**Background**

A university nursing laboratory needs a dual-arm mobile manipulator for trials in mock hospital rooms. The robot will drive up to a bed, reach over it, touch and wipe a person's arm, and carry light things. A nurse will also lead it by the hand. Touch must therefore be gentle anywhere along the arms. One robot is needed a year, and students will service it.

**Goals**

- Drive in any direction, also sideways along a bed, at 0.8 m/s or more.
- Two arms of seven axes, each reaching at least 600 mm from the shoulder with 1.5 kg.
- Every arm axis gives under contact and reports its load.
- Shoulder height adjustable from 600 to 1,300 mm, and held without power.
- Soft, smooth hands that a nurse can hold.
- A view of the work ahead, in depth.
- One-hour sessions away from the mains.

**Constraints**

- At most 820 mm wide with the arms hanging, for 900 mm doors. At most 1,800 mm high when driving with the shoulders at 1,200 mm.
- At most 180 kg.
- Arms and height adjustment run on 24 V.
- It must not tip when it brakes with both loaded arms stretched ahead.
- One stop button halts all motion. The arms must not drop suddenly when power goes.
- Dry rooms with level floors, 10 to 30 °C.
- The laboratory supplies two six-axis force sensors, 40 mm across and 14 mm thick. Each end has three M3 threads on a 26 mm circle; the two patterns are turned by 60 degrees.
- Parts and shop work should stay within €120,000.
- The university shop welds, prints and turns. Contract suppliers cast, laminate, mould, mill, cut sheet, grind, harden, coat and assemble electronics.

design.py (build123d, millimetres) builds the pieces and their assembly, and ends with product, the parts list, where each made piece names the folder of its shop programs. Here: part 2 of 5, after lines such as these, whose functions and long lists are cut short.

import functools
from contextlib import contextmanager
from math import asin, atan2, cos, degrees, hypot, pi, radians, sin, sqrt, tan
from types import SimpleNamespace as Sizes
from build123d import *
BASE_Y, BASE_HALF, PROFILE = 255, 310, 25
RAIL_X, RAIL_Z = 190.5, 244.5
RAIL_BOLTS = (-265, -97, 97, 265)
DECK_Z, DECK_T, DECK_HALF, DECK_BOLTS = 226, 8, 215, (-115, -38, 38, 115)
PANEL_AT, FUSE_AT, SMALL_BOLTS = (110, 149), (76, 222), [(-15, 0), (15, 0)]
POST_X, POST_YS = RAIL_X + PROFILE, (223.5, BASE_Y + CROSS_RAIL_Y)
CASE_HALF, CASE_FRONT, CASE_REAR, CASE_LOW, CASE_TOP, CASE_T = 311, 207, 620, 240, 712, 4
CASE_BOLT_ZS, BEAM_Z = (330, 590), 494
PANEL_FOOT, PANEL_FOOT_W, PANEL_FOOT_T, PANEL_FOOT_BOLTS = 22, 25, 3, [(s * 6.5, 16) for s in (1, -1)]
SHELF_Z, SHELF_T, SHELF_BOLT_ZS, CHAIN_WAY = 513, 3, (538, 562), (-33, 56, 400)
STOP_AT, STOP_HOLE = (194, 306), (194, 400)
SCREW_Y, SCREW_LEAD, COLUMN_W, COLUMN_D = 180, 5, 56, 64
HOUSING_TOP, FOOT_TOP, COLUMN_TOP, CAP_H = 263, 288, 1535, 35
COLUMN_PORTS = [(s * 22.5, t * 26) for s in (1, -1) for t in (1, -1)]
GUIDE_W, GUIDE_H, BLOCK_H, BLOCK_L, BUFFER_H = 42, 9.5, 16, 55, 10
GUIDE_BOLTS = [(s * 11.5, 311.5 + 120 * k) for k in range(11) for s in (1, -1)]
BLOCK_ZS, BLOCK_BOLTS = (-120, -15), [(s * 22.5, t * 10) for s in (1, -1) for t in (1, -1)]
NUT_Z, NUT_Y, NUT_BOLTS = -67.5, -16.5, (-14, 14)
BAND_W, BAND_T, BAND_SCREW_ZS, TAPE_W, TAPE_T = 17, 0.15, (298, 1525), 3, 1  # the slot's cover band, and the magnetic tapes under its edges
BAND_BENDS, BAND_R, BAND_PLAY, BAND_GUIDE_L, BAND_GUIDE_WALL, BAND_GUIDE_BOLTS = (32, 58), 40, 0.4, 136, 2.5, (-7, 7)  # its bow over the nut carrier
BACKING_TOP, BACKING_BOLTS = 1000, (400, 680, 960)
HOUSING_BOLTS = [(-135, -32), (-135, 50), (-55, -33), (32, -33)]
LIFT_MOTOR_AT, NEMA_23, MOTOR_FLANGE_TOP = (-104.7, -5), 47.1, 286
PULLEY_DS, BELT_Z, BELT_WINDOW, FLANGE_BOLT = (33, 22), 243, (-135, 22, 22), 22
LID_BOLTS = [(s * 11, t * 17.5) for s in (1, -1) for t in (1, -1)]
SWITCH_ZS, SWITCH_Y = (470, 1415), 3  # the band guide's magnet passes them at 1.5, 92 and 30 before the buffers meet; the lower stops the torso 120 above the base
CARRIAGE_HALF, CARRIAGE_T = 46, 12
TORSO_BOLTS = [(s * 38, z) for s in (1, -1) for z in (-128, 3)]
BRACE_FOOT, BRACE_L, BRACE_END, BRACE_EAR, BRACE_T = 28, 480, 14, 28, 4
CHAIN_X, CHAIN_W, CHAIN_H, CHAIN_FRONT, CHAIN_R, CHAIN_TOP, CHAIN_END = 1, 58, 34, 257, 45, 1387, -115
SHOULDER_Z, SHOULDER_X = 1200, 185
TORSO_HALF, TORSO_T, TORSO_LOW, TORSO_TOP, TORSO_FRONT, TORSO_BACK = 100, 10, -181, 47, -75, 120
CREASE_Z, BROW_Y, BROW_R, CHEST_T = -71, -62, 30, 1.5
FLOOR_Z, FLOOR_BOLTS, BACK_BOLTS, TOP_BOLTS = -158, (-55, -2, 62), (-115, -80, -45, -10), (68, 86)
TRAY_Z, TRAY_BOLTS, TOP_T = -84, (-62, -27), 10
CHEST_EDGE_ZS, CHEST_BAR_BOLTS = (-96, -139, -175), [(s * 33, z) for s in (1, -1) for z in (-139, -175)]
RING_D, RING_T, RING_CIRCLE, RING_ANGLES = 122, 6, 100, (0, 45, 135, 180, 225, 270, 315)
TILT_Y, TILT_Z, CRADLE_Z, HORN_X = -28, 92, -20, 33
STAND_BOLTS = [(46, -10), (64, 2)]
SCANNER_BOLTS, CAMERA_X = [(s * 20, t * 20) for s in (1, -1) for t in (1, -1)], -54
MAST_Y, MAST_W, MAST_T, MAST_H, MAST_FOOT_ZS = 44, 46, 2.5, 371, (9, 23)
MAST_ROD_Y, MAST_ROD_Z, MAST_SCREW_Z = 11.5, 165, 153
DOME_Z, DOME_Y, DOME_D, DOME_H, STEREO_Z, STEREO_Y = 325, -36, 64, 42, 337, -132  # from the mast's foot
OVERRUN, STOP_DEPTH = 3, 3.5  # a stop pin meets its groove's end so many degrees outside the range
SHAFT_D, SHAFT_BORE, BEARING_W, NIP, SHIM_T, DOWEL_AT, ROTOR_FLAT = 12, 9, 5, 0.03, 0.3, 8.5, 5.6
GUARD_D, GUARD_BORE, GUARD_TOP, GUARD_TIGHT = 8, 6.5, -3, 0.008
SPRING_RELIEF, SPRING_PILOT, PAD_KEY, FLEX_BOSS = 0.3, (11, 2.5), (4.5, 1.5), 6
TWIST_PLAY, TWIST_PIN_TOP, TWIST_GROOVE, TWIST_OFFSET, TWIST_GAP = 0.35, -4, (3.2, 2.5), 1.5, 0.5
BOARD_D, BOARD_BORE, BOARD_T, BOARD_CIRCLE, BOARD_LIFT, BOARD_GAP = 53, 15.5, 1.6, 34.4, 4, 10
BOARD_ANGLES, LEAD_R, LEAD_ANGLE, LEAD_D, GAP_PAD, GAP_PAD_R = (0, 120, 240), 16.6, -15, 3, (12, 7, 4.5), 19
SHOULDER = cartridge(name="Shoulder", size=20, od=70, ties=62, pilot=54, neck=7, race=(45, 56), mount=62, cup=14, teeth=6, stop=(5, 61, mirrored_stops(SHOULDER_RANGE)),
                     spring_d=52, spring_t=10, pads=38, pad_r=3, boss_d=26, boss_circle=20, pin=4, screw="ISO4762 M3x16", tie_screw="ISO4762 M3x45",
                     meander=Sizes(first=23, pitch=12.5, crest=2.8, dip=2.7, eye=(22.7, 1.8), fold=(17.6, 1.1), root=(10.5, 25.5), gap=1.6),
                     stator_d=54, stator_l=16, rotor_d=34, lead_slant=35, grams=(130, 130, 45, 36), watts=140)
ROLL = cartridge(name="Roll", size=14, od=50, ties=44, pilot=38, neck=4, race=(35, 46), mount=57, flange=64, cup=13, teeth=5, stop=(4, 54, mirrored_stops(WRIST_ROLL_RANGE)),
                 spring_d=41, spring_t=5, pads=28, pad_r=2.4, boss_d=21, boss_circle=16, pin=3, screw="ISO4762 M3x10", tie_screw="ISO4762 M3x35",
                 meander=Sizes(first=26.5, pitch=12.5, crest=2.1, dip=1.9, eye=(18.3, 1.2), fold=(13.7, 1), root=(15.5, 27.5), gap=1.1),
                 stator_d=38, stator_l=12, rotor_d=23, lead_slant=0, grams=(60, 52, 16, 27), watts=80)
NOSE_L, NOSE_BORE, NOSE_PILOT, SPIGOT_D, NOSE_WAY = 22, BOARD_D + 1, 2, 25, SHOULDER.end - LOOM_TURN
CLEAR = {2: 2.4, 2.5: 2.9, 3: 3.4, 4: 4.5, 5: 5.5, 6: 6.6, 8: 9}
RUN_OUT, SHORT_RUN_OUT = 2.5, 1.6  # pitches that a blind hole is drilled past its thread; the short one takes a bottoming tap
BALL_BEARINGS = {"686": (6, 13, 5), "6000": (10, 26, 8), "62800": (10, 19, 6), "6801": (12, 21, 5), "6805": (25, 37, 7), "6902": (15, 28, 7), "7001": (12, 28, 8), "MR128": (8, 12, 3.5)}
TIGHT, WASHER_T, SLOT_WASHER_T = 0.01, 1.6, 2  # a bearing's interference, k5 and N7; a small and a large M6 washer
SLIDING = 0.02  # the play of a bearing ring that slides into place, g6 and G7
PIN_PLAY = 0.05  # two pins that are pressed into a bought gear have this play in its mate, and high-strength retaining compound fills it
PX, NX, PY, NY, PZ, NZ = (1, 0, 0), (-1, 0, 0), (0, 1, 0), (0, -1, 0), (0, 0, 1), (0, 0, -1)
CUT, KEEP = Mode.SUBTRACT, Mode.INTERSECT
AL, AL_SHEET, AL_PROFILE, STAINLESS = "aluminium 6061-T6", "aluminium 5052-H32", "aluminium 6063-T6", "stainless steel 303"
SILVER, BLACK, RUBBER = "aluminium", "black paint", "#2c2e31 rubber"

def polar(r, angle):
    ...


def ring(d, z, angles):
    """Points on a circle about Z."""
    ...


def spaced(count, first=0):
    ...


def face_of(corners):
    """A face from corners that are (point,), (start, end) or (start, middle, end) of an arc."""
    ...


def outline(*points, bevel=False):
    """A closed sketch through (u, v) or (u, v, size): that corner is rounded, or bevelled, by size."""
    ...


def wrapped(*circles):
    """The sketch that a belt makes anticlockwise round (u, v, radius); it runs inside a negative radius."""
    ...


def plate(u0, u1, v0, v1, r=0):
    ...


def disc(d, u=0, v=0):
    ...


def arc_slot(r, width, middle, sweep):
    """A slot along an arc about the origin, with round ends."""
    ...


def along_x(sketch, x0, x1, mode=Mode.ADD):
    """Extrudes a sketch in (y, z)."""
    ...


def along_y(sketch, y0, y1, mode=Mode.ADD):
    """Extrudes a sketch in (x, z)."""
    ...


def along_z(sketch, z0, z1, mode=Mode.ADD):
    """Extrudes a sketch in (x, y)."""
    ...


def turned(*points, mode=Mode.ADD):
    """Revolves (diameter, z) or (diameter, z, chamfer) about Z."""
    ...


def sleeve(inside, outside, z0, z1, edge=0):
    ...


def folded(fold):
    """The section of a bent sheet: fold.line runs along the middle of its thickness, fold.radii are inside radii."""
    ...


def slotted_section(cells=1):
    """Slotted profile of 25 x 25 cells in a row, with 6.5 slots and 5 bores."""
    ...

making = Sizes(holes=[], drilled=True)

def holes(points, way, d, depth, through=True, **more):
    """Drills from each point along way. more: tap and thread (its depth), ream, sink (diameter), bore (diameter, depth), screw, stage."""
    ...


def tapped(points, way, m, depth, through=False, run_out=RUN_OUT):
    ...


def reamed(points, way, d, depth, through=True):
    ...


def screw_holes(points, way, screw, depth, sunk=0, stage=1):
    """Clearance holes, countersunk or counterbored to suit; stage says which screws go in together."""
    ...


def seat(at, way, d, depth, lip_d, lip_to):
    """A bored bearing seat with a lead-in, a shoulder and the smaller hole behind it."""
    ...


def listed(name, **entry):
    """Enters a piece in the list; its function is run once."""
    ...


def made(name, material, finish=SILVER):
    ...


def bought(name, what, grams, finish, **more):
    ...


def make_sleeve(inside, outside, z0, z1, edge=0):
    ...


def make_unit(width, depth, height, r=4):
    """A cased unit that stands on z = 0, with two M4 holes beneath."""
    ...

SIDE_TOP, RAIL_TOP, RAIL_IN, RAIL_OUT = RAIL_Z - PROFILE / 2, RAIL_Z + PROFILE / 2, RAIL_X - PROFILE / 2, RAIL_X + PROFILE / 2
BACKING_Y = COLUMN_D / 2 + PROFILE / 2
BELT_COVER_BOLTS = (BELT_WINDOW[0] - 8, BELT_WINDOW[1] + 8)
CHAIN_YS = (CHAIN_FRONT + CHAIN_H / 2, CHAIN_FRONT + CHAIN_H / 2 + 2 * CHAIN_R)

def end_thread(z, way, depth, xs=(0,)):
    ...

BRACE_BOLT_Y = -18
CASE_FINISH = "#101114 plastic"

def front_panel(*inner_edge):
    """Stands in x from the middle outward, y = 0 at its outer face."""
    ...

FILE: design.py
@made("Left front panel", "acrylic", CASE_FINISH)
def make_left_front_panel():
    with BuildPart() as p:
        front_panel((102, CASE_TOP - CASE_T), (102, RAIL_Z + 15), (RAIL_OUT + 2, RAIL_Z + 15, 2))
        holes([(RAIL_X + x, 0, RAIL_TOP + z) for x, z in PANEL_FOOT_BOLTS], PY, CLEAR[4], CASE_T)
    return p.part


PANEL_FOOT_FOLD = Sizes(axis="x", t=PANEL_FOOT_T, radii=(3,), line=[(-PANEL_FOOT, PANEL_FOOT_T / 2), (-PANEL_FOOT_T / 2, PANEL_FOOT_T / 2), (-PANEL_FOOT_T / 2, PANEL_FOOT + 1)])


@made("Panel foot", AL_SHEET)
def make_panel_foot():
    """Stands the left front panel on the side rail."""
    with BuildPart() as p:
        along_x(folded(PANEL_FOOT_FOLD), -PANEL_FOOT_W / 2, PANEL_FOOT_W / 2)
        screw_holes([(x, -PANEL_FOOT_T, z) for x, z in PANEL_FOOT_BOLTS], PY, "ISO7380 M4x12", PANEL_FOOT_T)
    return p.part


@made("Right front panel", "acrylic", CASE_FINISH)
def make_right_front_panel():
    with BuildPart() as p:
        front_panel((45, CASE_TOP - CASE_T), (45, FOOT_TOP + 3), (RAIL_OUT + 2, FOOT_TOP + 3, 2))
    return p.part


@made("Side panel", "acrylic", CASE_FINISH)
def make_side_panel():
    with BuildPart() as p:
        along_x(plate(CASE_FRONT + CASE_T, CASE_REAR - CASE_T, CASE_LOW, CASE_TOP - CASE_T), -CASE_T / 2, CASE_T / 2)
        holes([(CASE_T / 2, POST_YS[1] + PROFILE, BEAM_Z)], NX, CLEAR[6], CASE_T)
    return p.part


@made("Rear panel", "acrylic", CASE_FINISH)
def make_rear_panel():
    with BuildPart() as p:
        with BuildSketch(Plane.XZ):
            add(plate(-CASE_HALF, CASE_HALF, CASE_LOW, CASE_TOP - CASE_T))
            with Locations((0, CASE_TOP - 90)), GridLocations(130, 18, 3, 4):
                SlotOverall(100, 7, mode=CUT)  # vents
        extrude(amount=CASE_T)
    return p.part


@bought("Grommet", "grommet for a hole of 12, cable 6", 1, "black rubber", material="rubber")
def make_grommet():
    with BuildPart() as p:
        turned((6.2, -CASE_T - 1), (13.5, -CASE_T - 1), (13.5, -CASE_T), (12, -CASE_T), (12, 0), (16, 0), (16, 1.5, 0.8), (6.2, 1.5))
    return p.part


@made("Top panel", "acrylic", CASE_FINISH)
def make_top_panel():
    with BuildPart() as p:
        along_z(plate(-CASE_HALF, CASE_HALF, CASE_FRONT, CASE_REAR), -CASE_T, 0)
        along_z(plate(CHAIN_WAY[0] - 12, CHAIN_WAY[1], CASE_FRONT - 20, CHAIN_WAY[2], 10), -CASE_T, 0, CUT)
        along_z(disc(12, *STOP_HOLE), -CASE_T, 0, CUT)
        holes([(s * POST_X, y, 0) for s in (1, -1) for y in POST_YS], NZ, CLEAR[6], CASE_T)
        screw_holes([(STOP_AT[0] + x, STOP_AT[1] + y, -CASE_T) for x, y in SMALL_BOLTS], PZ, "ISO7380 M4x10", CASE_T)
    return p.part


STOP_STATION = "emergency stop station, mushroom 22 mm, two normally closed contacts 24 V 6 A"


@bought("Stop box", STOP_STATION, 190, "#cfccc6 plastic")
def make_stop_box():
    with BuildPart() as p:
        along_z(plate(-34, 34, -42, 42, 6), 0, 46)
        along_z(plate(-35, 35, -43, 43, 7), 46, 64)
        chamfer(p.edges().group_by(Axis.Z)[-1], 3)
        along_y(disc(16, 0, 28), 42, 54)
        along_z(disc(22), 50, 64, CUT)
        with Locations((0, 0, 64)), GridLocations(52, 68, 2, 2):
            Cylinder(3.5, 4, mode=CUT)  # the lid's sunk screws
        tapped([(x, y, 0) for x, y in SMALL_BOLTS], PZ, 4, 9)
    return p.part


@bought("Stop button", STOP_STATION, 30, "#c0281e plastic")
def make_stop_button():
    with BuildPart() as p:
        turned((0, 50), (22, 50), (22, 64), (30, 64), (30, 71), (21, 73), (21, 77), (38, 79), (38, 88, 4), (0, 89))
    return p.part


# ---------------------------------------------------------------- lift
COLUMN_X, COLUMN_Y = COLUMN_W / 2, COLUMN_D / 2
COLUMN_GROOVES = [(0, COLUMN_X, (-13, 13)), (90, COLUMN_Y, (-5, 5)), (180, COLUMN_X, (-17,))]  # each face's angle and distance, and its grooves' places
BRACE_Y = BASE_Y + RAIL_BOLTS[1] - BRACE_BOLT_Y
BRACE_LOW = RAIL_TOP + BRACE_FOOT
BRACE_RUN = RAIL_X - COLUMN_X - BRACE_FOOT
BRACE_HIGH = BRACE_LOW + sqrt(BRACE_L ** 2 - BRACE_RUN ** 2)
LIFT_RANGE = (FOOT_TOP + BUFFER_H + BLOCK_L / 2 - BLOCK_ZS[0] - SHOULDER_Z, COLUMN_TOP - BUFFER_H - BLOCK_L / 2 - BLOCK_ZS[1] - SHOULDER_Z)
NUT_SLOT = (SHOULDER_Z + NUT_Z + LIFT_RANGE[0] - 34, SHOULDER_Z + NUT_Z + LIFT_RANGE[1] + 34)
MOTOR_BOLTS = [(s * NEMA_23 / 2, t * NEMA_23 / 2) for s in (1, -1) for t in (1, -1)]


def column_section():
    section = plate(-COLUMN_X, COLUMN_X, -COLUMN_Y, COLUMN_Y, 2) - plate(-17, 17, -24, 24, 2)
    return section - [disc(4.2, x, y) for x, y in COLUMN_PORTS] - [Rot(0, 0, way) * plate(out - 2, out + 1, at - 2.5, at + 2.5) for way, out, places in COLUMN_GROOVES for at in places]


@made("Column", AL_PROFILE)
def make_column():
    with BuildPart() as p:
        along_z(column_section(), FOOT_TOP, COLUMN_TOP)
        along_x(plate(NUT_Y - 5.5, NUT_Y + 5.5, *NUT_SLOT, 5.4), -COLUMN_X, -16, CUT)  # the nut carrier's slot
        along_x(plate(NUT_Y - BAND_W / 2, NUT_Y + BAND_W / 2, NUT_SLOT[0] - 5, NUT_SLOT[1] + 5, 4.2), -COLUMN_X, TAPE_T - COLUMN_X, CUT)  # for the magnetic tapes
        tapped([(-COLUMN_X, NUT_Y, z) for z in BAND_SCREW_ZS], PX, 4, 11, True)
        holes([(x, y, FOOT_TOP) for x, y in COLUMN_PORTS], PZ, 4.2, 20, False, tap=5, thread=17)
        holes([(x, y, COLUMN_TOP) for x, y in COLUMN_PORTS], NZ, 4.2, 20, False, tap=5, thread=17)
        tapped([(x, -COLUMN_Y, z) for x, z in GUIDE_BOLTS], PY, 4, 8, True)
        tapped([(s * PROFILE / 2, COLUMN_Y, z) for s in (1, -1) for z in BACKING_BOLTS], NY, 6, 8.6, True)
        tapped([(-COLUMN_X, BRACE_Y + PROFILE + BRACE_BOLT_Y + BRACE_T - SCREW_Y, BRACE_HIGH)], PX, 6, 11, True)
        tapped([(-COLUMN_X, SWITCH_Y, z + s * 12) for s in (1, -1) for z in SWITCH_ZS], PX, 3, 7)
    return p.part


@made("Backing post", AL_PROFILE)
def make_backing_post():
    with BuildPart() as p:
        along_z(slotted_section(2), HOUSING_TOP, BACKING_TOP)
        holes([(s * PROFILE / 2, PROFILE / 2, z) for s in (1, -1) for z in BACKING_BOLTS], NY, CLEAR[6], PROFILE)
        end_thread(HOUSING_TOP, PZ, 18, (-PROFILE / 2, PROFILE / 2))
    return p.part


@made("Belt housing", AL, "#77767a paint")
def make_belt_housing():
    """z = 0 is its top."""
    low, (mx, my) = DECK_Z - HOUSING_TOP, LIFT_MOTOR_AT
    with BuildPart() as p:
        along_z(plate(-143, 40, -41, 60, 8), low, 0)
        along_z(outline((-137, -26, 7), (-40, -26, 7), (-30, -34, 7), (26, -34, 7), (32, -20, 7), (32, 34, 7), (-137, 34, 7)), low, -7, CUT)
        along_z(disc(42) + disc(32, mx, my), low, 0, CUT)
        screw_holes([(x, y, -7) for x, y in COLUMN_PORTS], PZ, "ISO10642 M5x45", 7)
        with BuildSketch(), Locations([(mx + s * FLANGE_BOLT, my) for s in (1, -1)]):
            SlotCenterToCenter(3, CLEAR[5])  # the motor slides to tension the belt
        extrude(amount=-7, mode=CUT)
        tapped([(x, y, low) for x, y in HOUSING_BOLTS], PZ, 5, 15)
        holes([(s * PROFILE / 2, BACKING_Y, 0) for s in (1, -1)], NZ, CLEAR[6], -low)
    return p.part


def column_end():
    return plate(-COLUMN_X - 2, COLUMN_X + 2, -COLUMN_Y - 11, COLUMN_Y, 4)


@made("Column foot", AL)
def make_column_foot():
    high = FOOT_TOP - HOUSING_TOP
    with BuildPart() as p:
        along_z(column_end(), 0, high)
        seat((0, 0, high), NZ, 28, 16, 24, high)
        tapped([(x, y, high) for x, y in LID_BOLTS], NZ, 3, 8)
        holes([(x, y, high) for x, y in COLUMN_PORTS], NZ, CLEAR[5], high)
    return p.part


@made("Bearing lid", AL)
def make_bearing_lid():
    """Holds the screw's bearings down when the lift pushes downward."""
    with BuildPart() as p:
        along_z(plate(-16.5, 16.5, -23.5, 23.5, 3) - disc(23), 0, 4)
        screw_holes([(x, y, 4) for x, y in LID_BOLTS], NZ, "ISO4762 M3x10", 4)
    return p.part


@made("Belt cover", AL_SHEET)
def make_belt_cover():
    """Under the deck."""
    left, right, half = BELT_WINDOW
    with BuildPart() as p:
        along_z(plate(left - 15, right + 15, -half - 4, half + 4, 5), -2, 0)
        screw_holes([(x, 0, -2) for x in BELT_COVER_BOLTS], PZ, "ISO7380 M4x8", 2)
    return p.part


@made("Column cap", AL)
def make_column_cap():
    """The screw's upper bearing, a 6000, floats in its greased seat, so that the column can grow against the screw."""
    with BuildPart() as p:
        along_z(column_end(), 0, CAP_H)
        seat((0, 0, 0), PZ, 26 + SLIDING, 10, 21, CAP_H)
        tapped([(0, s * SCREW_BRAKE_BOLT, CAP_H) for s in (1, -1)], NZ, 3, 8)
        screw_holes([(x, y, CAP_H) for x, y in COLUMN_PORTS], NZ, "ISO4762 M5x40", CAP_H, sunk=8)
    return p.part


@made("Motor flange", AL)
def make_motor_flange():
    """Takes a NEMA 23 face, and slides over the pulley shaft's bearing, whose outer ring finds its place and is bonded there."""
    high, seat_l = MOTOR_FLANGE_TOP - HOUSING_TOP, 7.5
    with BuildPart() as p:
        along_z(plate(-32, 32, -31, 31, 5), 0, high)
        seat((0, 0, high), NZ, 38.2, 3, 33, high - seat_l)
        seat((0, 0, seat_l), NZ, 28 + SLIDING, seat_l, 10, seat_l + 1)  # for a 6902
        tapped([(x, y, high) for x, y in MOTOR_BOLTS], NZ, 4, 12)
        tapped([(s * FLANGE_BOLT, 0, 0) for s in (1, -1)], PZ, 5, 15)
    return p.part


LIFT_MOTOR = "servomotor NEMA 23, 24 V 180 W, with CAN controller, encoder, input for a second encoder, and power-off brake"


@bought("Lift motor", LIFT_MOTOR, 1250, BLACK)
def make_lift_motor():
    with BuildPart() as p:
        along_z(plate(-28.5, 28.5, -28.5, 28.5, 4), 0, 6)
        along_z(outline(*[(s * 28.5, t * 28.5, 16) for s, t in ((1, 1), (-1, 1), (-1, -1), (1, -1))], bevel=True), 6, 118)
        along_z(plate(-12, 12, -40, -27, 2), 36, 112)
        for y in (-8, 10):
            along_z(plate(-13, 13, y - 4, y + 4, 3), 118, 126)
        along_z(disc(38.1), -1.6, 0)
        along_z(disc(8.2), -1.6, 20, CUT)
        screw_holes([(x, y, 6) for x, y in MOTOR_BOLTS], NZ, "ISO4762 M4x16", 6)
    return p.part


PULLEY_SET_Z, SHAFT_FLAT, LIFT_SHAFT_L, SOCKET_SET_Z = 12, 0.5, 20.6, -9
PULLEY_SHAFT_END = BELT_Z - MOTOR_FLANGE_TOP - 8
PULLEY_SHAFT_FLAT = (4 - SHAFT_FLAT, PULLEY_SHAFT_END, PULLEY_SHAFT_END + 23)


def make_flatted_shaft(d, z0, z1, flat, flat_from, flat_to):
    with BuildPart() as p:
        sleeve(0, d, z0, z1, d / 16)
        along_z(plate(flat, d, -d, d), flat_from, flat_to, CUT)
    return p.part


@bought("Lift motor shaft", LIFT_MOTOR, 16, "steel")
def make_lift_motor_shaft():
    return make_flatted_shaft(7.99, -LIFT_SHAFT_L, 19.9, 4 - SHAFT_FLAT, -LIFT_SHAFT_L, -5)


@made("Pulley shaft", "alloy steel 42CrMo4", "steel")
def make_pulley_shaft():
    """Sits on the motor's shaft, and carries the pulley under a bearing of its own; z = 0 is the motor's face."""
    shoulder, neck, (flat, end, flat_to) = HOUSING_TOP - MOTOR_FLANGE_TOP + 7, BELT_Z - MOTOR_FLANGE_TOP + 16.5, PULLEY_SHAFT_FLAT
    with BuildPart() as p:
        turned((0, -2), (19, -2, 0.5), (19, shoulder), (15 + TIGHT, shoulder), (15 + TIGHT, neck, 0.5), (7.99, neck), (7.99, end, 0.5), (0, end))
        if making.drilled:
            along_z(plate(flat, 5, -5, 5), end, flat_to, CUT)
        reamed([(0, 0, -2)], NZ, 8, LIFT_SHAFT_L - 1, False)
        tapped([(9.5, 0, SOCKET_SET_Z)], NX, 4, 6.2, True)
    return p.part


def make_pulley(d, bore, hub_d, hub_top, set_screw=False):
    with BuildPart() as p:
        turned((bore, -8), (d + 5, -8), (d + 5, -6.5), (d, -6.5), (d, 6.5), (d + 5, 6.5), (d + 5, 8), (hub_d, 8), (hub_d, hub_top), (bore, hub_top))
        if set_screw:
            tapped([(hub_d / 2, 0, PULLEY_SET_Z)], NX, 4, (hub_d - bore) / 2 + 0.8, True)
    return p.part


@bought("Screw pulley", "toothed pulley AT3, 36 teeth, bore 12", 60, SILVER)
def make_screw_pulley():
    return make_pulley(PULLEY_DS[0], 11.98, 17, FOOT_TOP - 16 - BELT_Z)


@bought("Motor pulley", "toothed pulley AT3, 24 teeth, bore 8, for a set screw", 25, SILVER)
def make_motor_pulley():
    return make_pulley(PULLEY_DS[1], 8.02, 16, 16, True)


@bought("Lift belt", "toothed belt AT3, 12 wide, 300 long", 10, "black rubber")
def make_lift_belt():
    def loop(grow):
        return wrapped((0, 0, PULLEY_DS[0] / 2 + grow), (*LIFT_MOTOR_AT, PULLEY_DS[1] / 2 + grow))
    with BuildPart() as p:
        along_z(loop(1.8) - loop(0), -6, 6)
    return p.part


BALL_SCREW = "ball screw 16 x 5 with block nut, ends machined"


@bought("Ball screw", BALL_SCREW, 1870, "steel")
def make_ball_screw():
    low, top, tip = BELT_Z - 7.5, COLUMN_TOP + 1, COLUMN_TOP + CAP_H + 26
    with BuildPart() as p:
        turned((0, low), (12 + TIGHT, low, 0.6), (12 + TIGHT, FOOT_TOP), (16, FOOT_TOP), (16, top - 4), (14, top - 4), (14, top), (10 + TIGHT, top), (10 + TIGHT, top + 10, 0.6), (7.99, top + 10), (7.99, tip, 0.5), (0, tip))
        tapped([(0, 0, low)], PZ, 5, 12)
    return p.part


@bought("Ball nut", BALL_SCREW, 380, "steel")
def make_ball_nut():
    with BuildPart() as p:
        along_z(plate(-16, 16, -21, 21, 1) - disc(16.1), -25, 25)
        tapped([(-16, NUT_Y, z) for z in NUT_BOLTS], PX, 4, 12)
    return p.part

SCREW_BRAKE = "power-off brake 24 V 1 N m, 44 x 34, with encoder, and hub for a shaft of 8"
SCREW_BRAKE_BOLT = 27


@bought("Screw brake", SCREW_BRAKE, 350, "dark grey paint")
def make_screw_brake():
    """Stands on the column's cap, and holds the ball screw if the belt fails. Its friction disc slides on the hub, so that the column can grow."""
    with BuildPart() as p:
        along_z(wrapped((0, SCREW_BRAKE_BOLT, 5), (0, -SCREW_BRAKE_BOLT, 5)), 0, 4)
        along_z(disc(44), 0, 34)
        along_z(disc(20.9), -2, 0)
        along_z(disc(17), -2, 31, CUT)
        screw_holes([(0, s * SCREW_BRAKE_BOLT, 4) for s in (1, -1)], NZ, "ISO4762 M3x10", 4)
    return p.part


@bought("Screw brake hub", SCREW_BRAKE, 20, "steel")
def make_screw_brake_hub():
    return make_sleeve(8.02, 16, 3, 27, 0.3)


GUIDE = "wide linear guide 42 with two recirculating blocks, black chromed"


@bought("Guide rail", GUIDE, 3500, "#17161c paint")
def make_guide_rail():
    """y = 0 is the face that lies on the column."""
    half = GUIDE_W / 2
    with BuildPart() as p:
        along_z(plate(-half, half, -GUIDE_H, 0) - [disc(3, s * half, -6) for s in (1, -1)], FOOT_TOP + BUFFER_H, COLUMN_TOP - BUFFER_H)
        screw_holes([(x, -GUIDE_H, z) for x, z in GUIDE_BOLTS], PY, "ISO4762 M4x12", GUIDE_H, sunk=4.5)
    return p.part


@bought("Guide block", GUIDE, 140, "steel")
def make_guide_block():
    half = GUIDE_W / 2 + 0.05
    with BuildPart() as p:
        along_z(plate(-30, 30, -BLOCK_H, -3.4) - plate(-half, half, -GUIDE_H - 0.05, 0) + [disc(2.9, s * GUIDE_W / 2, -6) for s in (1, -1)], -BLOCK_L / 2, BLOCK_L / 2)
        holes([(x, -BLOCK_H, z) for x, z in BLOCK_BOLTS], PY, 4, 5.5, tap=4, thread=5.5)
    return p.part


@bought("End buffer", "self-adhesive rubber buffer 56 x 10 x 10", 7, "black rubber")
def make_end_buffer():
    with BuildPart() as p:
        along_z(plate(-COLUMN_X, COLUMN_X, -10.2, -0.2, 1), 0, BUFFER_H)
    return p.part


@bought("Limit switch", "magnetic limit switch 24 V, bistable, normally closed, range 5", 15, "white plastic")
def make_limit_switch():
    with BuildPart() as p:
        along_x(plate(-7, 7, -22, 22, 2), -8, 0)
        screw_holes([(-8, 0, s * 12) for s in (1, -1)], PX, "ISO4762 M3x12", 8)
    return p.part


CARRIAGE_Y = TORSO_BACK + CARRIAGE_T
CARRIER_X, CARRIER_T, CARRIER_HALF, CARRIER_BACK, BRACKET_BOLT_ZS = -36, 10, 22, NUT_Y + 6.5, (CHAIN_END + 10, CHAIN_END + 30)
BAND_LIFT, BAND_GUIDE_BACK, SWITCH_MAGNET_X = CARRIER_T / 2 + BAND_PLAY - CARRIER_X - COLUMN_X, SWITCH_Y - 8.5, -COLUMN_X - 4.5


@made("Carriage", AL)
def make_carriage():
    """In the torso's coordinates."""
    with BuildPart() as p:
        along_y(plate(-CARRIAGE_HALF, CARRIAGE_HALF, -150, 15, 5), TORSO_BACK, CARRIAGE_Y)
        screw_holes([(x, TORSO_BACK, z + at) for at in BLOCK_ZS for x, z in BLOCK_BOLTS], PY, "ISO4762 M4x12", CARRIAGE_T, sunk=4.4)
        screw_holes([(CARRIER_X, TORSO_BACK, NUT_Z + z) for z in NUT_BOLTS], PY, "ISO4762 M5x16", CARRIAGE_T, sunk=5.4)
        screw_holes([(x, CARRIAGE_Y, z) for x, z in TORSO_BOLTS], NY, "ISO4762 M6x20", CARRIAGE_T, stage=2)
        tapped([(CARRIAGE_HALF, CARRIAGE_Y - CARRIAGE_T / 2, z) for z in BRACKET_BOLT_ZS], NX, 4, 10)
    return p.part


@made("Nut carrier", AL)
def make_nut_carrier():
    """Reaches from the carriage through the column's slot to the ball nut."""
    front, outer, inner = CARRIAGE_Y - SCREW_Y, CARRIER_X - CARRIER_T / 2, CARRIER_X + CARRIER_T / 2
    with BuildPart() as p:
        along_z(outline((outer, front), (inner, front), (inner, NUT_Y - 4.5, 4.2), (-16, NUT_Y - 4.5), (-16, NUT_Y + 4.5), (inner + 3, NUT_Y + 4.5, 4.2), (inner - 1, CARRIER_BACK), (outer, CARRIER_BACK)),
                -CARRIER_HALF, CARRIER_HALF)
        tapped([(CARRIER_X, front, z) for z in NUT_BOLTS], PY, 5, 12)
        tapped([(CARRIER_X, CARRIER_BACK, z) for z in BAND_GUIDE_BOLTS], NY, 3, 9)
        screw_holes([(outer, NUT_Y, z) for z in NUT_BOLTS], PX, "ISO4762 M4x30", -16 - outer, sunk=4.4)
    return p.part


def band_bow(grow, low=-BAND_GUIDE_L / 2, high=BAND_GUIDE_L / 2):
    """What lies under the cover band, grown outward; in (x, z) from the ball nut."""
    near, far = BAND_BENDS
    flat, shift = -COLUMN_X - grow, grow * tan(atan2(BAND_LIFT, far - near) / 2)
    half = [(flat - BAND_LIFT, near + shift, BAND_R + grow), (flat, far + shift, BAND_R - grow)]
    return outline((0, low), (flat, low), *[(x, -z, r) for x, z, r in half[::-1]], *half, (flat, high), (0, high))


@bought("Cover band", "cover band for a linear axis, magnetic stainless spring strip 17 x 0.15, cut to length", 25, "stainless steel", material="stainless spring steel 301", flexible=True)
def make_cover_band():
    """Shuts the column's slot against fingers and dust."""
    low, high = (z - SHOULDER_Z - NUT_Z for z in BAND_SCREW_ZS)
    with BuildPart() as p:
        along_y(band_bow(BAND_T, low - 8, high + 8) - band_bow(0, low - 9, high + 9), NUT_Y - BAND_W / 2, NUT_Y + BAND_W / 2)
        screw_holes([(-COLUMN_X - BAND_T, NUT_Y, z) for z in (low, high)], PX, "ISO7380 M4x10", BAND_T + 0.1)
    return p.part


@bought("Magnetic tape", "self-adhesive magnetic tape 3 x 1, cut to length", 12, "#2c2e31 plastic")
def make_magnetic_tape():
    """Draws the band's edge down."""
    with BuildPart() as p:
        along_z(plate(0, TAPE_T, -TAPE_W / 2, TAPE_W / 2), *NUT_SLOT)
    return p.part


@made("Band guide", "PA12", "#b9bcc0 plastic")
def make_band_guide():
    """Its ramps lift the band over the nut carrier, and its lid lays it back. It carries the limit switches' magnet."""
    face, lid, front, wall = -COLUMN_X - 0.5, BAND_T + BAND_PLAY, NUT_Y - BAND_W / 2 - 0.5, NUT_Y + BAND_W / 2 + 0.5
    ramp_end = BAND_BENDS[1] - 6
    with BuildPart() as p:
        along_y(band_bow(lid + BAND_GUIDE_WALL) & plate(-60, face, -BAND_GUIDE_L, BAND_GUIDE_L), front, BAND_GUIDE_BACK)
        along_y(band_bow(lid) - (band_bow(-BAND_PLAY) & plate(-60, 0, -ramp_end, ramp_end)), front, wall, CUT)
        along_y(plate(-COLUMN_X - BAND_LIFT, 0, -CARRIER_HALF - 0.3, CARRIER_HALF + 0.3), front, CARRIER_BACK, CUT)
        crown = -COLUMN_X - BAND_LIFT - lid - BAND_GUIDE_WALL
        along_z(outline((crown - 1, BAND_GUIDE_BACK - 3), (crown + 3, BAND_GUIDE_BACK + 1), (crown - 1, BAND_GUIDE_BACK + 1)), -BAND_GUIDE_L, BAND_GUIDE_L, CUT)  # passes the brace's washer
        along_y(disc(4.2, SWITCH_MAGNET_X, 0), BAND_GUIDE_BACK - 2, BAND_GUIDE_BACK, CUT)
        screw_holes([(CARRIER_X, BAND_GUIDE_BACK, z) for z in BAND_GUIDE_BOLTS], NY, "ISO10642 M3x12", BAND_GUIDE_BACK - CARRIER_BACK)
    return p.part


CHAIN_SEAT = CHAIN_FRONT - 7.3
CHAIN_FOLD = Sizes(axis="z", t=4, radii=(5,), line=[(CARRIAGE_HALF + 2, TORSO_BACK), (CARRIAGE_HALF + 2, CHAIN_SEAT - 2), (CHAIN_X - 25, CHAIN_SEAT - 2)])
CHAIN_BOLT_Z = CHAIN_END + 20


@made("Chain bracket", AL_SHEET, BLACK)
def make_chain_bracket():
    """In the torso's coordinates."""
    with BuildPart() as p:
        along_z(folded(CHAIN_FOLD), CHAIN_END, CHAIN_END + 40)
        screw_holes([(CARRIAGE_HALF + CHAIN_FOLD.t, CARRIAGE_Y - CARRIAGE_T / 2, z) for z in BRACKET_BOLT_ZS], NX, "ISO7380 M4x10", CHAIN_FOLD.t)
        screw_holes([(CHAIN_X + x, CHAIN_SEAT - CHAIN_FOLD.t, CHAIN_BOLT_Z) for x, y in SMALL_BOLTS], PY, "ISO7380 M4x10", CHAIN_FOLD.t, stage=2)
    return p.part


CHAIN = "polyamide energy chain 44 x 26 inside, radius 45, with fixed and moving end"


@bought("Chain end", CHAIN, 30, "#1b1a1c plastic")
def make_chain_end():
    """The chain's moving end, in the torso's coordinates."""
    half = CHAIN_W / 2 + 0.3
    with BuildPart() as p:
        along_z(plate(-half - 3, half + 3, CHAIN_SEAT, CHAIN_FRONT + CHAIN_H - 4, 1) - plate(-half, half, CHAIN_FRONT - 0.3, 400), CHAIN_END, CHAIN_END + 40)
        tapped([(x, CHAIN_SEAT, CHAIN_BOLT_Z) for x, y in SMALL_BOLTS], PY, 4, 7, True)
    return p.part


@bought("Cable chain", CHAIN, 1100, "#1b1a1c plastic")
def make_cable_chain():
    half, high, pitch = CHAIN_W / 2, CHAIN_H / 2, 42
    middle, bend_z, end_z = CHAIN_YS[0] + CHAIN_R, CHAIN_TOP - high - CHAIN_R, SHOULDER_Z + CHAIN_END
    with BuildPart() as p:
        cheek = outline((CHAIN_YS[1] + high, DECK_Z), *[(middle + y, bend_z + z) for y, z in (polar(CHAIN_R + high, a) for a in (0, 36, 72, 108, 144, 180))], (CHAIN_YS[0] - high, end_z),
                        (CHAIN_YS[0] + high, end_z), *[(middle + y, bend_z + z) for y, z in (polar(CHAIN_R - high, a) for a in (180, 144, 108, 72, 36, 0))], (CHAIN_YS[1] - high, DECK_Z))
        along_x(cheek, -half, 7 - half)
        along_x(cheek, half - 7, half)
        rungs = [plate(y + s * (high - 2) - 2, y + s * (high - 2) + 2, z - 10, z + 10) for y, low in zip(CHAIN_YS, (end_z + 10, DECK_Z + 40)) for z in range(int(bend_z) - 12, int(low), -pitch) for s in (1, -1)]
        rungs += [Pos(middle, bend_z) * Rot(0, 0, a) * plate(CHAIN_R + high - 8, CHAIN_R + high - 4, -9, 9) for a in (18, 54, 90, 126, 162)]
        extrude([Plane.YZ * rung for rung in rungs], amount=half - 3, both=True)
        along_x(plate(CHAIN_YS[1] - high, CHAIN_YS[1] + high, DECK_Z, DECK_Z + 12), -half, half)
        tapped([(x, CHAIN_YS[1], DECK_Z) for x, y in SMALL_BOLTS], PZ, 4, 8)
    return p.part


# ---------------------------------------------------------------- torso
TORSO_IN = TORSO_HALF - TORSO_T
CHEST_END, TOP_FRONT, TOP_REAR, BACK_T = -24, -32, 95, 12
TRAY_Y = sum(TRAY_BOLTS) / 2


def torso_side(hand):
    inside, outside = hand * TORSO_IN, hand * TORSO_HALF
    with BuildPart() as p:
        along_x(outline((TORSO_FRONT, TORSO_LOW), (63, TORSO_LOW, 6), (TORSO_BACK, -135, 6), (TORSO_BACK, 22, 6), (TOP_REAR, TORSO_TOP, 6), (BROW_Y, TORSO_TOP, BROW_R), (TORSO_FRONT, CREASE_Z)) - disc(SHOULDER.od + 1),
                *sorted((inside, outside)))
        along_x(outline((-90, -134), (62, -134, 8), (92, -100, 8), (92, -34, 8), (66, -34, 8), (52, -70, 8), (8, -70, 8), (-8, -98, 8), (-90, -98)), *sorted((outside - hand * 2, outside)), CUT)
        way = (-hand, 0, 0)
        screw_holes([(outside, y, FLOOR_Z) for y in FLOOR_BOLTS] + [(outside, TORSO_BACK - BACK_T / 2, z) for z in BACK_BOLTS], way, "ISO4762 M4x16", TORSO_T, sunk=4.4)
        screw_holes([(outside, y, TRAY_Z) for y in TRAY_BOLTS] + [(outside, y, TORSO_TOP - 6) for y in TOP_BOLTS], way, "ISO4762 M4x16", TORSO_T, sunk=4.4)
        tapped([(outside, *polar(RING_CIRCLE / 2, a)) for a in RING_ANGLES], way, 4, TORSO_T, True)
        tapped([(hand * (TORSO_IN + 4), TORSO_FRONT, z) for z in CHEST_EDGE_ZS], PY, 3, 7)
    return p.part


@made("Left torso side", AL)
def make_left_torso_side():
    return torso_side(1)


@made("Right torso side", AL)
def make_right_torso_side():
    return torso_side(-1)


def edge_threads(spots):
    """M4 holes in both ends of a plate that stands between the torso's sides."""
    for s in (1, -1):
        tapped([(s * TORSO_IN, y, z) for y, z in spots], (-s, 0, 0), 4, 12)


BAR_BOLT_X = 62


@made("Torso floor", AL)
def make_torso_floor():
    with BuildPart() as p:
        along_z(plate(-TORSO_IN, TORSO_IN, TORSO_FRONT + 6, 76) - plate(-64, 64, -45, 52, 12), FLOOR_Z - 5, FLOOR_Z + 5)
        edge_threads([(y, FLOOR_Z) for y in FLOOR_BOLTS])
        tapped([(s * BAR_BOLT_X, TORSO_FRONT + 6, FLOOR_Z) for s in (1, -1)], PY, 4, 10)
    return p.part


@made("Chest bar", AL)
def make_chest_bar():
    """Takes the chest cover's middle screws."""
    with BuildPart() as p:
        along_y(plate(-TORSO_IN + 0.5, TORSO_IN - 0.5, TORSO_LOW, -132, 2), TORSO_FRONT, TORSO_FRONT + 6)
        screw_holes([(s * BAR_BOLT_X, TORSO_FRONT, FLOOR_Z) for s in (1, -1)], PY, "ISO10642 M4x14", 6)
        tapped([(x, TORSO_FRONT, z) for x, z in CHEST_BAR_BOLTS], PY, 3, 6, True)
    return p.part


@made("Torso back", AL)
def make_torso_back():
    with BuildPart() as p:
        along_y(plate(-TORSO_IN, TORSO_IN, -135, 15) - plate(-24, 24, -112, -14, 10), TORSO_BACK - BACK_T, TORSO_BACK)
        edge_threads([(TORSO_BACK - BACK_T / 2, z) for z in BACK_BOLTS])
        tapped([(x, TORSO_BACK, z) for x, z in TORSO_BOLTS], NY, 6, BACK_T, True)
    return p.part


@made("Torso tray", AL)
def make_torso_tray():
    with BuildPart() as p:
        along_z(plate(-TORSO_IN, TORSO_IN, TRAY_BOLTS[0] - 7, TRAY_BOLTS[1] + 7), TRAY_Z - 4, TRAY_Z + 4)
        edge_threads([(y, TRAY_Z) for y in TRAY_BOLTS])
        screw_holes([(x, TRAY_Y, TRAY_Z - 4) for x, y in SMALL_BOLTS], PZ, "ISO10642 M4x14", 8)
    return p.part


@bought("Bus hub", "real-time bus hub and power switch 24 V 2 x 15 A, with 5 V outlets, and a relay in the servo's 12 V outlet that the 24 V hold in", 180, "#2d5a3a plastic")
def make_bus_hub():
    return make_unit(120, 44, 26)


MAST_FOOT_BOLTS = [(s * 6.5, MAST_Y + 24) for s in (1, -1)]


@made("Torso top", AL)
def make_torso_top():
    low = TORSO_TOP - TOP_T
    with BuildPart() as p:
        along_z(plate(-TORSO_IN, TORSO_IN, TOP_FRONT, TOP_REAR) - [plate(x - 20, x + 20, 30, 80, 10) for x in (-52, 52)], low, TORSO_TOP)
        edge_threads([(y, TORSO_TOP - 6) for y in TOP_BOLTS])
        screw_holes([(x, y, low) for x, y in MAST_FOOT_BOLTS], PZ, "ISO10642 M5x20", TOP_T)
        screw_holes([(x, y, low) for x, y in STAND_BOLTS], PZ, "ISO10642 M4x18", TOP_T, stage=2)
    return p.part


CHEST_Y = TORSO_FRONT - CHEST_T / 2
CHEST_FOLD = Sizes(axis="x", t=CHEST_T, radii=(3, BROW_R), line=[(CHEST_Y, TORSO_LOW), (CHEST_Y, CREASE_Z), (BROW_Y - 0.7, TORSO_TOP + CHEST_T / 2), (CHEST_END, TORSO_TOP + CHEST_T / 2)])


@made("Chest cover", AL_SHEET, "#d4d1ce paint")
def make_chest_cover():
    with BuildPart() as p:
        along_x(folded(CHEST_FOLD), -TORSO_HALF, TORSO_HALF)
        spots = [(s * (TORSO_IN + 4), z) for s in (1, -1) for z in CHEST_EDGE_ZS] + CHEST_BAR_BOLTS
        screw_holes([(x, TORSO_FRONT - CHEST_T, z) for x, z in spots], PY, "ISO7380 M3x6", CHEST_T)
    return p.part


@made("Shoulder ring", AL)
def make_shoulder_ring():
    """Holds the first cartridge, and clamps its bearing."""
    bore = SHOULDER.race[0] + 7
    with BuildPart() as p:
        turned((bore, 0, 0.3), (RING_D, 0, 0.3), (RING_D, RING_T, 2), (bore, RING_T, 0.3))
        screw_holes(ring(SHOULDER.mount, RING_T, spaced(6)), NZ, "ISO10642 M3x12", RING_T)
        screw_holes(ring(RING_CIRCLE, RING_T, [a + 90 for a in RING_ANGLES]), NZ, "ISO10642 M4x14", RING_T, stage=2)
        stop_holes(SHOULDER, RING_T, RING_T)
    return p.part


# ---------------------------------------------------------------- scanner head; its origin lies on the tilt axis
SERVO = "smart servo 12 V, 3 N m, 193:1, with encoder"
SERVO_X, SERVO_BOLTS, HORN_BOLTS = (HORN_X + 3, HORN_X + 38.5), [(y, z) for y in (-6, 30) for z in (-12, 12)], [polar(8, a) for a in spaced(4, 45)]


@bought("Servo", SERVO, 64, "black plastic")
def make_servo():
    with BuildPart() as p:
        along_x(plate(-13, 37.6, -17.75, 17.75, 3), *SERVO_X)
        along_x(disc(8.1), SERVO_X[0], SERVO_X[0] + 12, CUT)
        tapped([(SERVO_X[1], y, z) for y, z in SERVO_BOLTS], NX, 2.5, 7)
    return p.part


@bought("Servo horn", SERVO, 8, SILVER)
def make_servo_horn():
    with BuildPart() as p:
        along_x(disc(22), HORN_X, SERVO_X[0] - 0.1)
        along_x(disc(8), HORN_X, SERVO_X[0] + 11.9)
        tapped([(HORN_X, y, z) for y, z in HORN_BOLTS], PX, 2, 2.9, True)
    return p.part


@made("Servo stand", "PA12", "#e2dfd8 plastic")
def make_servo_stand():
    low, (near, far) = TORSO_TOP - TILT_Z, SERVO_X
    with BuildPart() as p:
        along_z(plate(near + 2, far, 8, 39, 4), low, -22)
        along_z(plate(near, far + 5, -18, 39, 3), -22, -17.75)
        along_z(outline((near, -18), (far + 5, -18, 3), (far + 5, 39), (far, 39), (far, -13.3), (near, -13.3)), -17.75, 17)
        with BuildSketch(Plane.XZ.offset(13.3)):
            with Locations((near + 20, 0)):
                Circle(3.5)
                with PolarLocations(8.5, 12):
                    Circle(1)
                with Locations((-14.5, 0), (14.5, 0)):
                    Rectangle(4, 5)
        extrude(amount=4.7, mode=CUT)
        screw_holes([(far + 5, y, z) for y, z in SERVO_BOLTS], NX, "ISO4762 M2.5x10", 5)
        holes([(x, y - TILT_Y, low) for x, y in STAND_BOLTS], PZ, 5, 14, False)
    return p.part


CRADLE_FOLD = Sizes(axis="y", t=2, radii=(2,), line=[(CAMERA_X - 22, CRADLE_Z - 1), (HORN_X - 1, CRADLE_Z - 1), (HORN_X - 1, 22)])
SCANNER_X = -2


@made("Scanner cradle", AL_SHEET)
def make_scanner_cradle():
    with BuildPart() as p:
        along_y(folded(CRADLE_FOLD), -27, 27)
        screw_holes([(HORN_X - 2, y, z) for y, z in HORN_BOLTS], PX, "ISO4762 M2x4", 2)
        screw_holes([(SCANNER_X + x, y, CRADLE_Z - 2) for x, y in SCANNER_BOLTS] + [(CAMERA_X, s * 8 - 8, CRADLE_Z - 2) for s in (1, -1)], PZ, "ISO7380 M3x6", 2, stage=2)
    return p.part


@bought("Scanner", "laser scanner 270 degrees, 30 m, 12 V 8 W", 210, "#1c1b1e plastic")
def make_scanner():
    with BuildPart() as p:
        along_z(plate(-30, 30, -30, 30, 3), 0, 41)
        turned((0, 41), (52, 41), (47, 70), (0, 70))
        along_z(plate(-25, 25, -25, 25, 15), 70, 80)
        along_z(plate(-24, 24, -24, 24, 14), 80, 86)
        chamfer(p.edges().group_by(Axis.Z)[-1], 2)
        tapped([(x, y, 0) for x, y in SCANNER_BOLTS], PZ, 3, 6)
    return p.part


@bought("Camera", "board camera in its case, 5 V 1 W", 60, "#26282a plastic")
def make_camera():
    with BuildPart() as p:
        along_z(plate(-21, 21, -20, 4, 2), 0, 43)
        along_y(disc(17, 0, 29), -30, -20)
        along_y(disc(11, 0, 29), -30, -28, CUT)
        tapped([(0, s * 8 - 8, 0) for s in (1, -1)], PZ, 3, 6)
    return p.part


# ---------------------------------------------------------------- mast; its origin is the foot of its front face
MAST_X, MAST_LEG = (MAST_W - MAST_T) / 2, 42
MAST_FOLD = Sizes(axis="z", t=MAST_T, radii=(2.5, 2.5), line=[(-MAST_X, MAST_LEG), (-MAST_X, MAST_T / 2), (MAST_X, MAST_T / 2), (MAST_X, MAST_LEG)])
STEREO_BOLTS, STEREO_WAY_Z = [(s * 14, STEREO_Z + z) for s in (1, -1) for z in (12, 26)], STEREO_Z + 13


@made("Mast", AL_SHEET)
def make_mast():
    with BuildPart() as p:
        along_z(folded(MAST_FOLD), 0, MAST_H)
        along_x(outline((-1, 0), (MAST_LEG, 0), (MAST_LEG, 42, 20), (18, 92, 120), (18, MAST_H, 3), (-1, MAST_H)), -MAST_W, MAST_W, KEEP)
        for s in (1, -1):
            screw_holes([(s * MAST_W / 2, 24, z) for z in MAST_FOOT_ZS], (-s, 0, 0), "ISO7380 M4x8", MAST_T)
            screw_holes([(s * MAST_W / 2, MAST_ROD_Y, MAST_SCREW_Z)], (-s, 0, 0), "ISO7380 M4x8", MAST_T)
            holes([(s * MAST_W / 2, MAST_ROD_Y, MAST_ROD_Z)], (-s, 0, 0), CLEAR[4], MAST_T)
        holes([(x, 0, z) for x, z in STEREO_BOLTS], PY, CLEAR[4], MAST_T)
        holes([(0, 0, STEREO_WAY_Z)], PY, 7, MAST_T)  # cable way
    return p.part


@listed("Mast rod", bought="ROD M4x80")
def make_mast_rod():
    return make_sleeve(0, 4, -80, 0, 0.4)


@made("Mast foot", AL)
def make_mast_foot():
    half = MAST_W / 2 - MAST_T
    with BuildPart() as p:
        along_z(plate(-half, half, 14, 34), 0, 32)
        tapped([(x, y - MAST_Y, 0) for x, y in MAST_FOOT_BOLTS], PZ, 5, 15)
        for s in (1, -1):
            tapped([(s * half, 24, z) for z in MAST_FOOT_ZS], (-s, 0, 0), 4, 7)
    return p.part


DOME_FOLD = Sizes(axis="x", t=2.5, radii=(2.5,), line=[(DOME_Y - 35, DOME_Z + 1.25), (-1.25, DOME_Z + 1.25), (-1.25, MAST_H)])


@made("Dome bracket", AL_SHEET, BLACK)
def make_dome_bracket():
    with BuildPart() as p:
        along_x(folded(DOME_FOLD), -38, 38)
        half = [(38, DOME_Z - 1), (38, DOME_Z + 7), (MAST_W / 2, DOME_Z + 7, 2), (MAST_W / 2, MAST_H, 2)]
        along_y(outline(*half, *[(-x, *rest) for x, *rest in half[::-1]]), -100, 1, KEEP)
        holes([(x, -2.5, z) for x, z in STEREO_BOLTS], PY, CLEAR[4], 2.5)
        holes([(0, -2.5, STEREO_WAY_Z)], PY, 7, 2.5)  # cable way
        screw_holes([(s * 14, DOME_Y, DOME_Z + 2.5) for s in (1, -1)], NZ, "ISO7380 M4x10", 2.5, stage=2)
    return p.part


@made("Mirror dome", AL, "chrome")
def make_mirror_dome():
    r = DOME_D / 2 - 1
    with BuildPart() as p:
        tip, flank = (Vector(0, -DOME_H), Vector(6, 1.3 - DOME_H), Vector(11, 5 - DOME_H)), (Vector(11, 5 - DOME_H), Vector(22.6, -22), Vector(r, -5))
        revolve(Plane.XZ * face_of([(Vector(0, 0),), tip, flank, (Vector(r, 0),)]), Axis.Z)
        tapped([(s * 14, 0, 0) for s in (1, -1)], NZ, 4, 10)
    return p.part


STEREO_DOWN, STEREO_CREASE = 35, STEREO_Y + 18
STEREO_SEAT = Pos(0, STEREO_CREASE, STEREO_Z - 2) * Rot(STEREO_DOWN, 0, 0) * Pos(0, -18, 2)  # the camera looks down at the stretched hands
STEREO_FOLD = Sizes(axis="x", t=4, radii=(5, 5), line=[(STEREO_CREASE - 28 * cos(radians(STEREO_DOWN)), STEREO_Z - 2 - 28 * sin(radians(STEREO_DOWN))),
                                                       (STEREO_CREASE, STEREO_Z - 2), (-4.5, STEREO_Z - 2), (-4.5, MAST_H)])


@made("Stereo bracket", AL_SHEET, BLACK)
def make_stereo_bracket():
    with BuildPart() as p:
        along_x(folded(STEREO_FOLD), -MAST_W / 2, MAST_W / 2)
        t, face = STEREO_FOLD.t, -STEREO_FOLD.t - DOME_FOLD.t
        screw_holes([(x, face, z) for x, z in STEREO_BOLTS], PY, "ISO7380 M4x14", t)
        holes([(0, face, STEREO_WAY_Z)], PY, 7, t)  # cable way
        screw_holes([(STEREO_SEAT * Pos(x, y, -t)).position for x, y in SMALL_BOLTS], tuple(Plane(STEREO_SEAT).z_dir), "ISO7380 M4x10", t, stage=2)
    return p.part


@bought("Stereo camera", "stereo camera, base line 90, 12 V 2 W", 190, "#1d1e1e plastic")
def make_stereo_camera():
    with BuildPart() as p:
        along_y(plate(-64, 64, 0, 23, 3), -11, 13)
        for s in (1, -1):
            along_y(disc(15, s * 45, 11.5), -16, -11)
            along_y(disc(9, s * 45, 11.5), -16, -14, CUT)
        tapped([(x, y, 0) for x, y in SMALL_BOLTS], PZ, 4, 10)
    return p.part


# ---------------------------------------------------------------- joint cartridges
TIE_ANGLES, LINK_ANGLES, TWIST_ANGLES = spaced(6, 30), spaced(4, 45), (90, 270)
BEARING_D = BALL_BEARINGS["6801"][1] - TIGHT
ROOM_CORNER = 0.7  # a chamfer in the roll spring's room, which leaves a wall over the tie screws' holes


def stop_holes(c, z, depth, through=True):
    """For the joint's stop pin."""
    d, circle, angles = c.stop
    reamed(ring(circle, z, angles), NZ, d, depth, through)


def stop_groove(c, middle, span):
    """The sketch of the groove that the joint's stop pin runs in."""
    d, circle, _ = c.stop
    return arc_slot(circle / 2, d + 0.4, middle, span[1] - span[0] + 2 * OVERRUN)


def pad_key(c, angle, length, width):
    """The sketch of a key on one of the spring's pads, or of its pocket in the hub."""
    return Rot(0, 0, angle) * plate((c.pads - length) / 2, (c.pads + length) / 2, -width / 2, width / 2, 1.6)


def output_hub(c):
    """The crossed-roller bearing's inner ring is pressed on, and nipped between the spring's pads and a shim under the collar.
    The spring's two pins stand free in their holes, and bear on them only beyond the peak torque."""
    race, collar, under, guard, (groove_w, groove_depth) = c.race[0] + TIGHT, c.race[0] + 3, SHIM_T - NIP - c.neck, GUARD_D - TIGHT, TWIST_GROOVE
    with BuildPart() as p:
        turned((GUARD_BORE, 0, 0.4), (collar, 0, 0.3), (collar, under), (race, under), (race, c.seat, 0.3), (guard, c.seat, 0.3), (guard, GUARD_TOP), (GUARD_BORE, GUARD_TOP))
        along_z(plate(TWIST_OFFSET - groove_w / 2, TWIST_OFFSET + groove_w / 2, -1, c.boss_circle / 2 + 1.8, 1.55), -groove_depth, 0, CUT)  # for the twist sensor
        screw_holes(ring(c.pads, 0, spaced(4)), NZ, c.screw, -c.seat, sunk=3.4)
        for angle in spaced(4):
            along_z(pad_key(c, angle, 5.1, PAD_KEY[0]), c.seat, c.seat + PAD_KEY[1] + 0.2, CUT)
        holes(ring(c.boss_circle, c.seat, LINK_ANGLES), PZ, 6.3, 3, False)  # clear of the boss screws' heads
        holes(ring(c.boss_circle, c.seat, TWIST_ANGLES), PZ, c.pin + 2 * TWIST_PLAY, -c.seat)
        tapped(ring(c.pads, 0, LINK_ANGLES), NZ, 4, -c.seat, True)
        holes(ring(2 * DOWEL_AT, 0, (0, 180)), NZ, 3, -c.seat, ream=True)
    return p.part


def meanders(c, *pad):
    """A spring's outline: from the boss out over three crests to a pad, and back through their eyes; once for each arm. pad: its circles, each ((distance, radius), angle)."""
    m, rim, boss = c.meander, c.spring_d / 2, c.boss_d / 2
    at, fillet_r = [m.first + k * m.pitch for k in range(5)], m.gap / 2 + 0.05
    root, crest, fold, eye, dip = (boss + fillet_r + 0.1, -fillet_r), (rim - m.crest, m.crest), (m.fold[0], -m.fold[1]), (m.eye[0], -m.eye[1]), (boss + m.gap + m.dip, m.dip)
    bends = [(root, m.root[0]), *zip((crest, fold) * 3, at), *pad, *zip((eye, dip) * 3, at[::-1]), (root, m.root[1]), ((0, boss), 0)]
    return wrapped(*[(*polar(distance, angle + turn), radius) for turn in spaced(c.arms) for (distance, radius), angle in bends])


def series_spring(c):
    """Four meanders between the flexspline's boss and the output hub; its twist gives the torque. Four keys centre it in the hub, and drive it.
    Its pilot alone centres it on the boss, whose two pins are bedded in its holes.
    Shoulder, elbow and roll: 1,390, 560 and 240 N m a radian; 590, 510 and 550 MPa at the rated torque, and at most 1,160 on the pins; at 50 HRC it yields at 1,480."""
    top, ground = c.seat - SPRING_RELIEF, -0.01 if making.drilled else 0.1
    sketch = meanders(c, ((c.spring_d / 2 - 2, 2), 90), ((c.pads / 2, c.pad_r), 90))
    lands = [Rot(0, 0, a) * plate(c.pads / 2 - c.pad_r - 0.2, c.spring_d, -3, 3) & sketch & disc(c.race[0] + 5) for a in spaced(4)]
    with BuildPart() as p:
        along_z(sketch, c.boss, top)
        along_z(disc(SPRING_PILOT[0] + ground), c.boss - SPRING_PILOT[1], c.boss)
        along_z(disc(SHAFT_BORE), c.boss - SPRING_PILOT[1], top, CUT)
        for land, angle in zip(lands, spaced(4)):
            along_z(land, top, c.seat)
            along_z(pad_key(c, angle, 4.6, PAD_KEY[0] + ground) & land, c.seat, c.seat + PAD_KEY[1])
        screw_holes(ring(c.boss_circle, top, LINK_ANGLES), NZ, c.screw, top - c.boss)
        holes(ring(c.boss_circle, top, TWIST_ANGLES), NZ, c.pin + PIN_PLAY, top - c.boss, ream=True)
        tapped(ring(c.pads, c.seat + PAD_KEY[1], spaced(4)), NZ, 3, c.spring_t + PAD_KEY[1], True)
    return p.part

def gear_housing(c):
    """Carries the circular spline, and the output bearing's outer ring, which is pressed in onto a shim and nipped."""
    race, room, floor = c.race[1] - TIGHT, c.spring_d + 1.6, c.seat + NIP - SHIM_T
    outside = [(c.od, -c.neck, 0.3)] if c is SHOULDER else [(c.od, c.seat), (c.flange, c.seat, 0.3), (c.flange, -c.neck, 0.3)]
    with BuildPart() as p:
        step = [(room, c.boss - 0.5, ROOM_CORNER if c is ROLL else 0), (c.pilot, c.boss - 0.5)] if room > c.pilot else []
        turned((race, -c.neck, 0.3), (race, floor), (max(room, c.pilot), floor), *step, (c.pilot, c.spline, 0.3), (c.od, c.spline, 0.3), *outside)
        tapped(ring(c.ties, c.spline, TIE_ANGLES), PZ, 3, 5.8, run_out=SHORT_RUN_OUT if c is ROLL else RUN_OUT)
        if c is SHOULDER:
            tapped(ring(c.mount, -c.neck, spaced(6)), NZ, 3, 7.5)
        else:
            holes(ring(c.mount, -c.neck, spaced(6)), NZ, CLEAR[3], BEARING_W)
            stop_holes(c, -c.neck, BEARING_W if c is ROLL else 3.6, c is ROLL)
    return p.part


def motor_housing(c):
    with BuildPart() as p:
        turned((c.pilot, c.web, 0.3), (c.od, c.web, 0.3), (c.od, c.rear, 0.3), (c.stator_d + 0.04, c.rear, 0.3), (c.stator_d + 0.04, c.web - 8), (c.stator_d - 3, c.web - 8), (c.stator_d - 3, c.web - 7),
               (BEARING_D, c.web - 7, 0.3), (BEARING_D, c.web - 2), (18, c.web - 2), (18, c.web - 1.1), (c.pilot, c.web - 1.1))
        holes(ring(c.ties, c.web, TIE_ANGLES), NZ, CLEAR[3], c.web - c.rear)
    return p.part


def lead_way(c):
    """Where the motor's leads leave the rear cap, and the way that they come from. At the shoulder it slants out past the rotor, to a gap between two windings. Silicone beds the leads in the hole."""
    return Vector(*polar(LEAD_R, -LEAD_ANGLE), c.cap), Vector(*polar(sin(radians(c.lead_slant)), -LEAD_ANGLE), cos(radians(c.lead_slant)))


def rear_cap(c):
    """Holds the rotor's rear bearing, and the drive board's standoffs. At the shoulder a pilot centres the nose."""
    spigot, boss, tip, (mouth, way) = c.rear + 0.8, c.cap + 1 + BEARING_W, c.cap - NOSE_PILOT, lead_way(c)
    pilot = [(NOSE_BORE - 0.02, c.cap), (NOSE_BORE - 0.02, tip, 0.3), (NOSE_BORE - 4, tip, 0.3), (NOSE_BORE - 4, c.cap)] if c is SHOULDER else []
    beyond = LEAD_D / 2 * tan(radians(c.lead_slant))
    with BuildPart() as p:
        turned((BEARING_D, boss, 0.3), (24, boss, 0.3), (24, spigot), (c.stator_d, spigot, 0.3), (c.stator_d, c.rear), (c.od, c.rear, 0.3), (c.od, c.cap, 0.3), *pilot, (18, c.cap), (18, c.cap + 1), (BEARING_D, c.cap + 1))
        if c is SHOULDER:
            holes(ring(c.ties, c.cap, TIE_ANGLES), PZ, CLEAR[3], c.rear - c.cap)
        else:
            screw_holes(ring(c.ties, c.cap, TIE_ANGLES), PZ, c.tie_screw, c.rear - c.cap)
        tapped(ring(BOARD_CIRCLE, c.cap, BOARD_ANGLES), PZ, 2, spigot - c.cap, True)
        holes([mouth - way * beyond], tuple(way), LEAD_D, (spigot - c.cap) / way.Z + 2 * beyond)
    return p.part


def rotor_shaft(c):
    """The front bearing locates it; the rear one finds its place 0.2 off the shoulder, and is bonded there."""
    slip, tight, shoulder = SHAFT_D - 0.02, SHAFT_D + TIGHT, c.cap + 1.2 + BEARING_W
    with BuildPart() as p:
        turned((SHAFT_BORE, c.spline, 0.3), (slip, c.spline, 0.3), (slip, c.web - 2), (tight, c.web - 2.5), (tight, c.web - 7), (14, c.web - 7), (14, shoulder, 0.3), (slip, shoulder),
               (slip, c.cap - 2, 0.3), (SHAFT_BORE, c.cap - 2, 0.3))
        if making.drilled:
            along_z(plate(ROTOR_FLAT, SHAFT_D, -SHAFT_D, SHAFT_D), c.web - 2, c.spline, CUT)
    return p.part


def guard_tube(c):
    """Keeps the loom off the rotor, and turns the joint's encoder ring. It is pressed into the hub up to a shoulder, and its far end runs in a bearing.
    The light presses in the hub and the ring are wetted with medium retaining compound, which lets a puller draw the ring."""
    return make_sleeve(GUARD_BORE, GUARD_D + GUARD_TIGHT, c.end, GUARD_TOP)


def circular_spline(c):
    with BuildPart() as p:
        inside, pilot = c.pilot - 2.6, c.pilot - 0.02
        turned((inside, c.spline + 1), (pilot, c.spline + 1), (pilot, c.spline), (c.od, c.spline, 0.3), (c.od, c.web, 0.3), (pilot, c.web), (pilot, c.web - 1), (inside, c.web - 1))
        holes(ring(c.ties, c.spline, TIE_ANGLES), NZ, CLEAR[3], c.teeth)
    return p.part
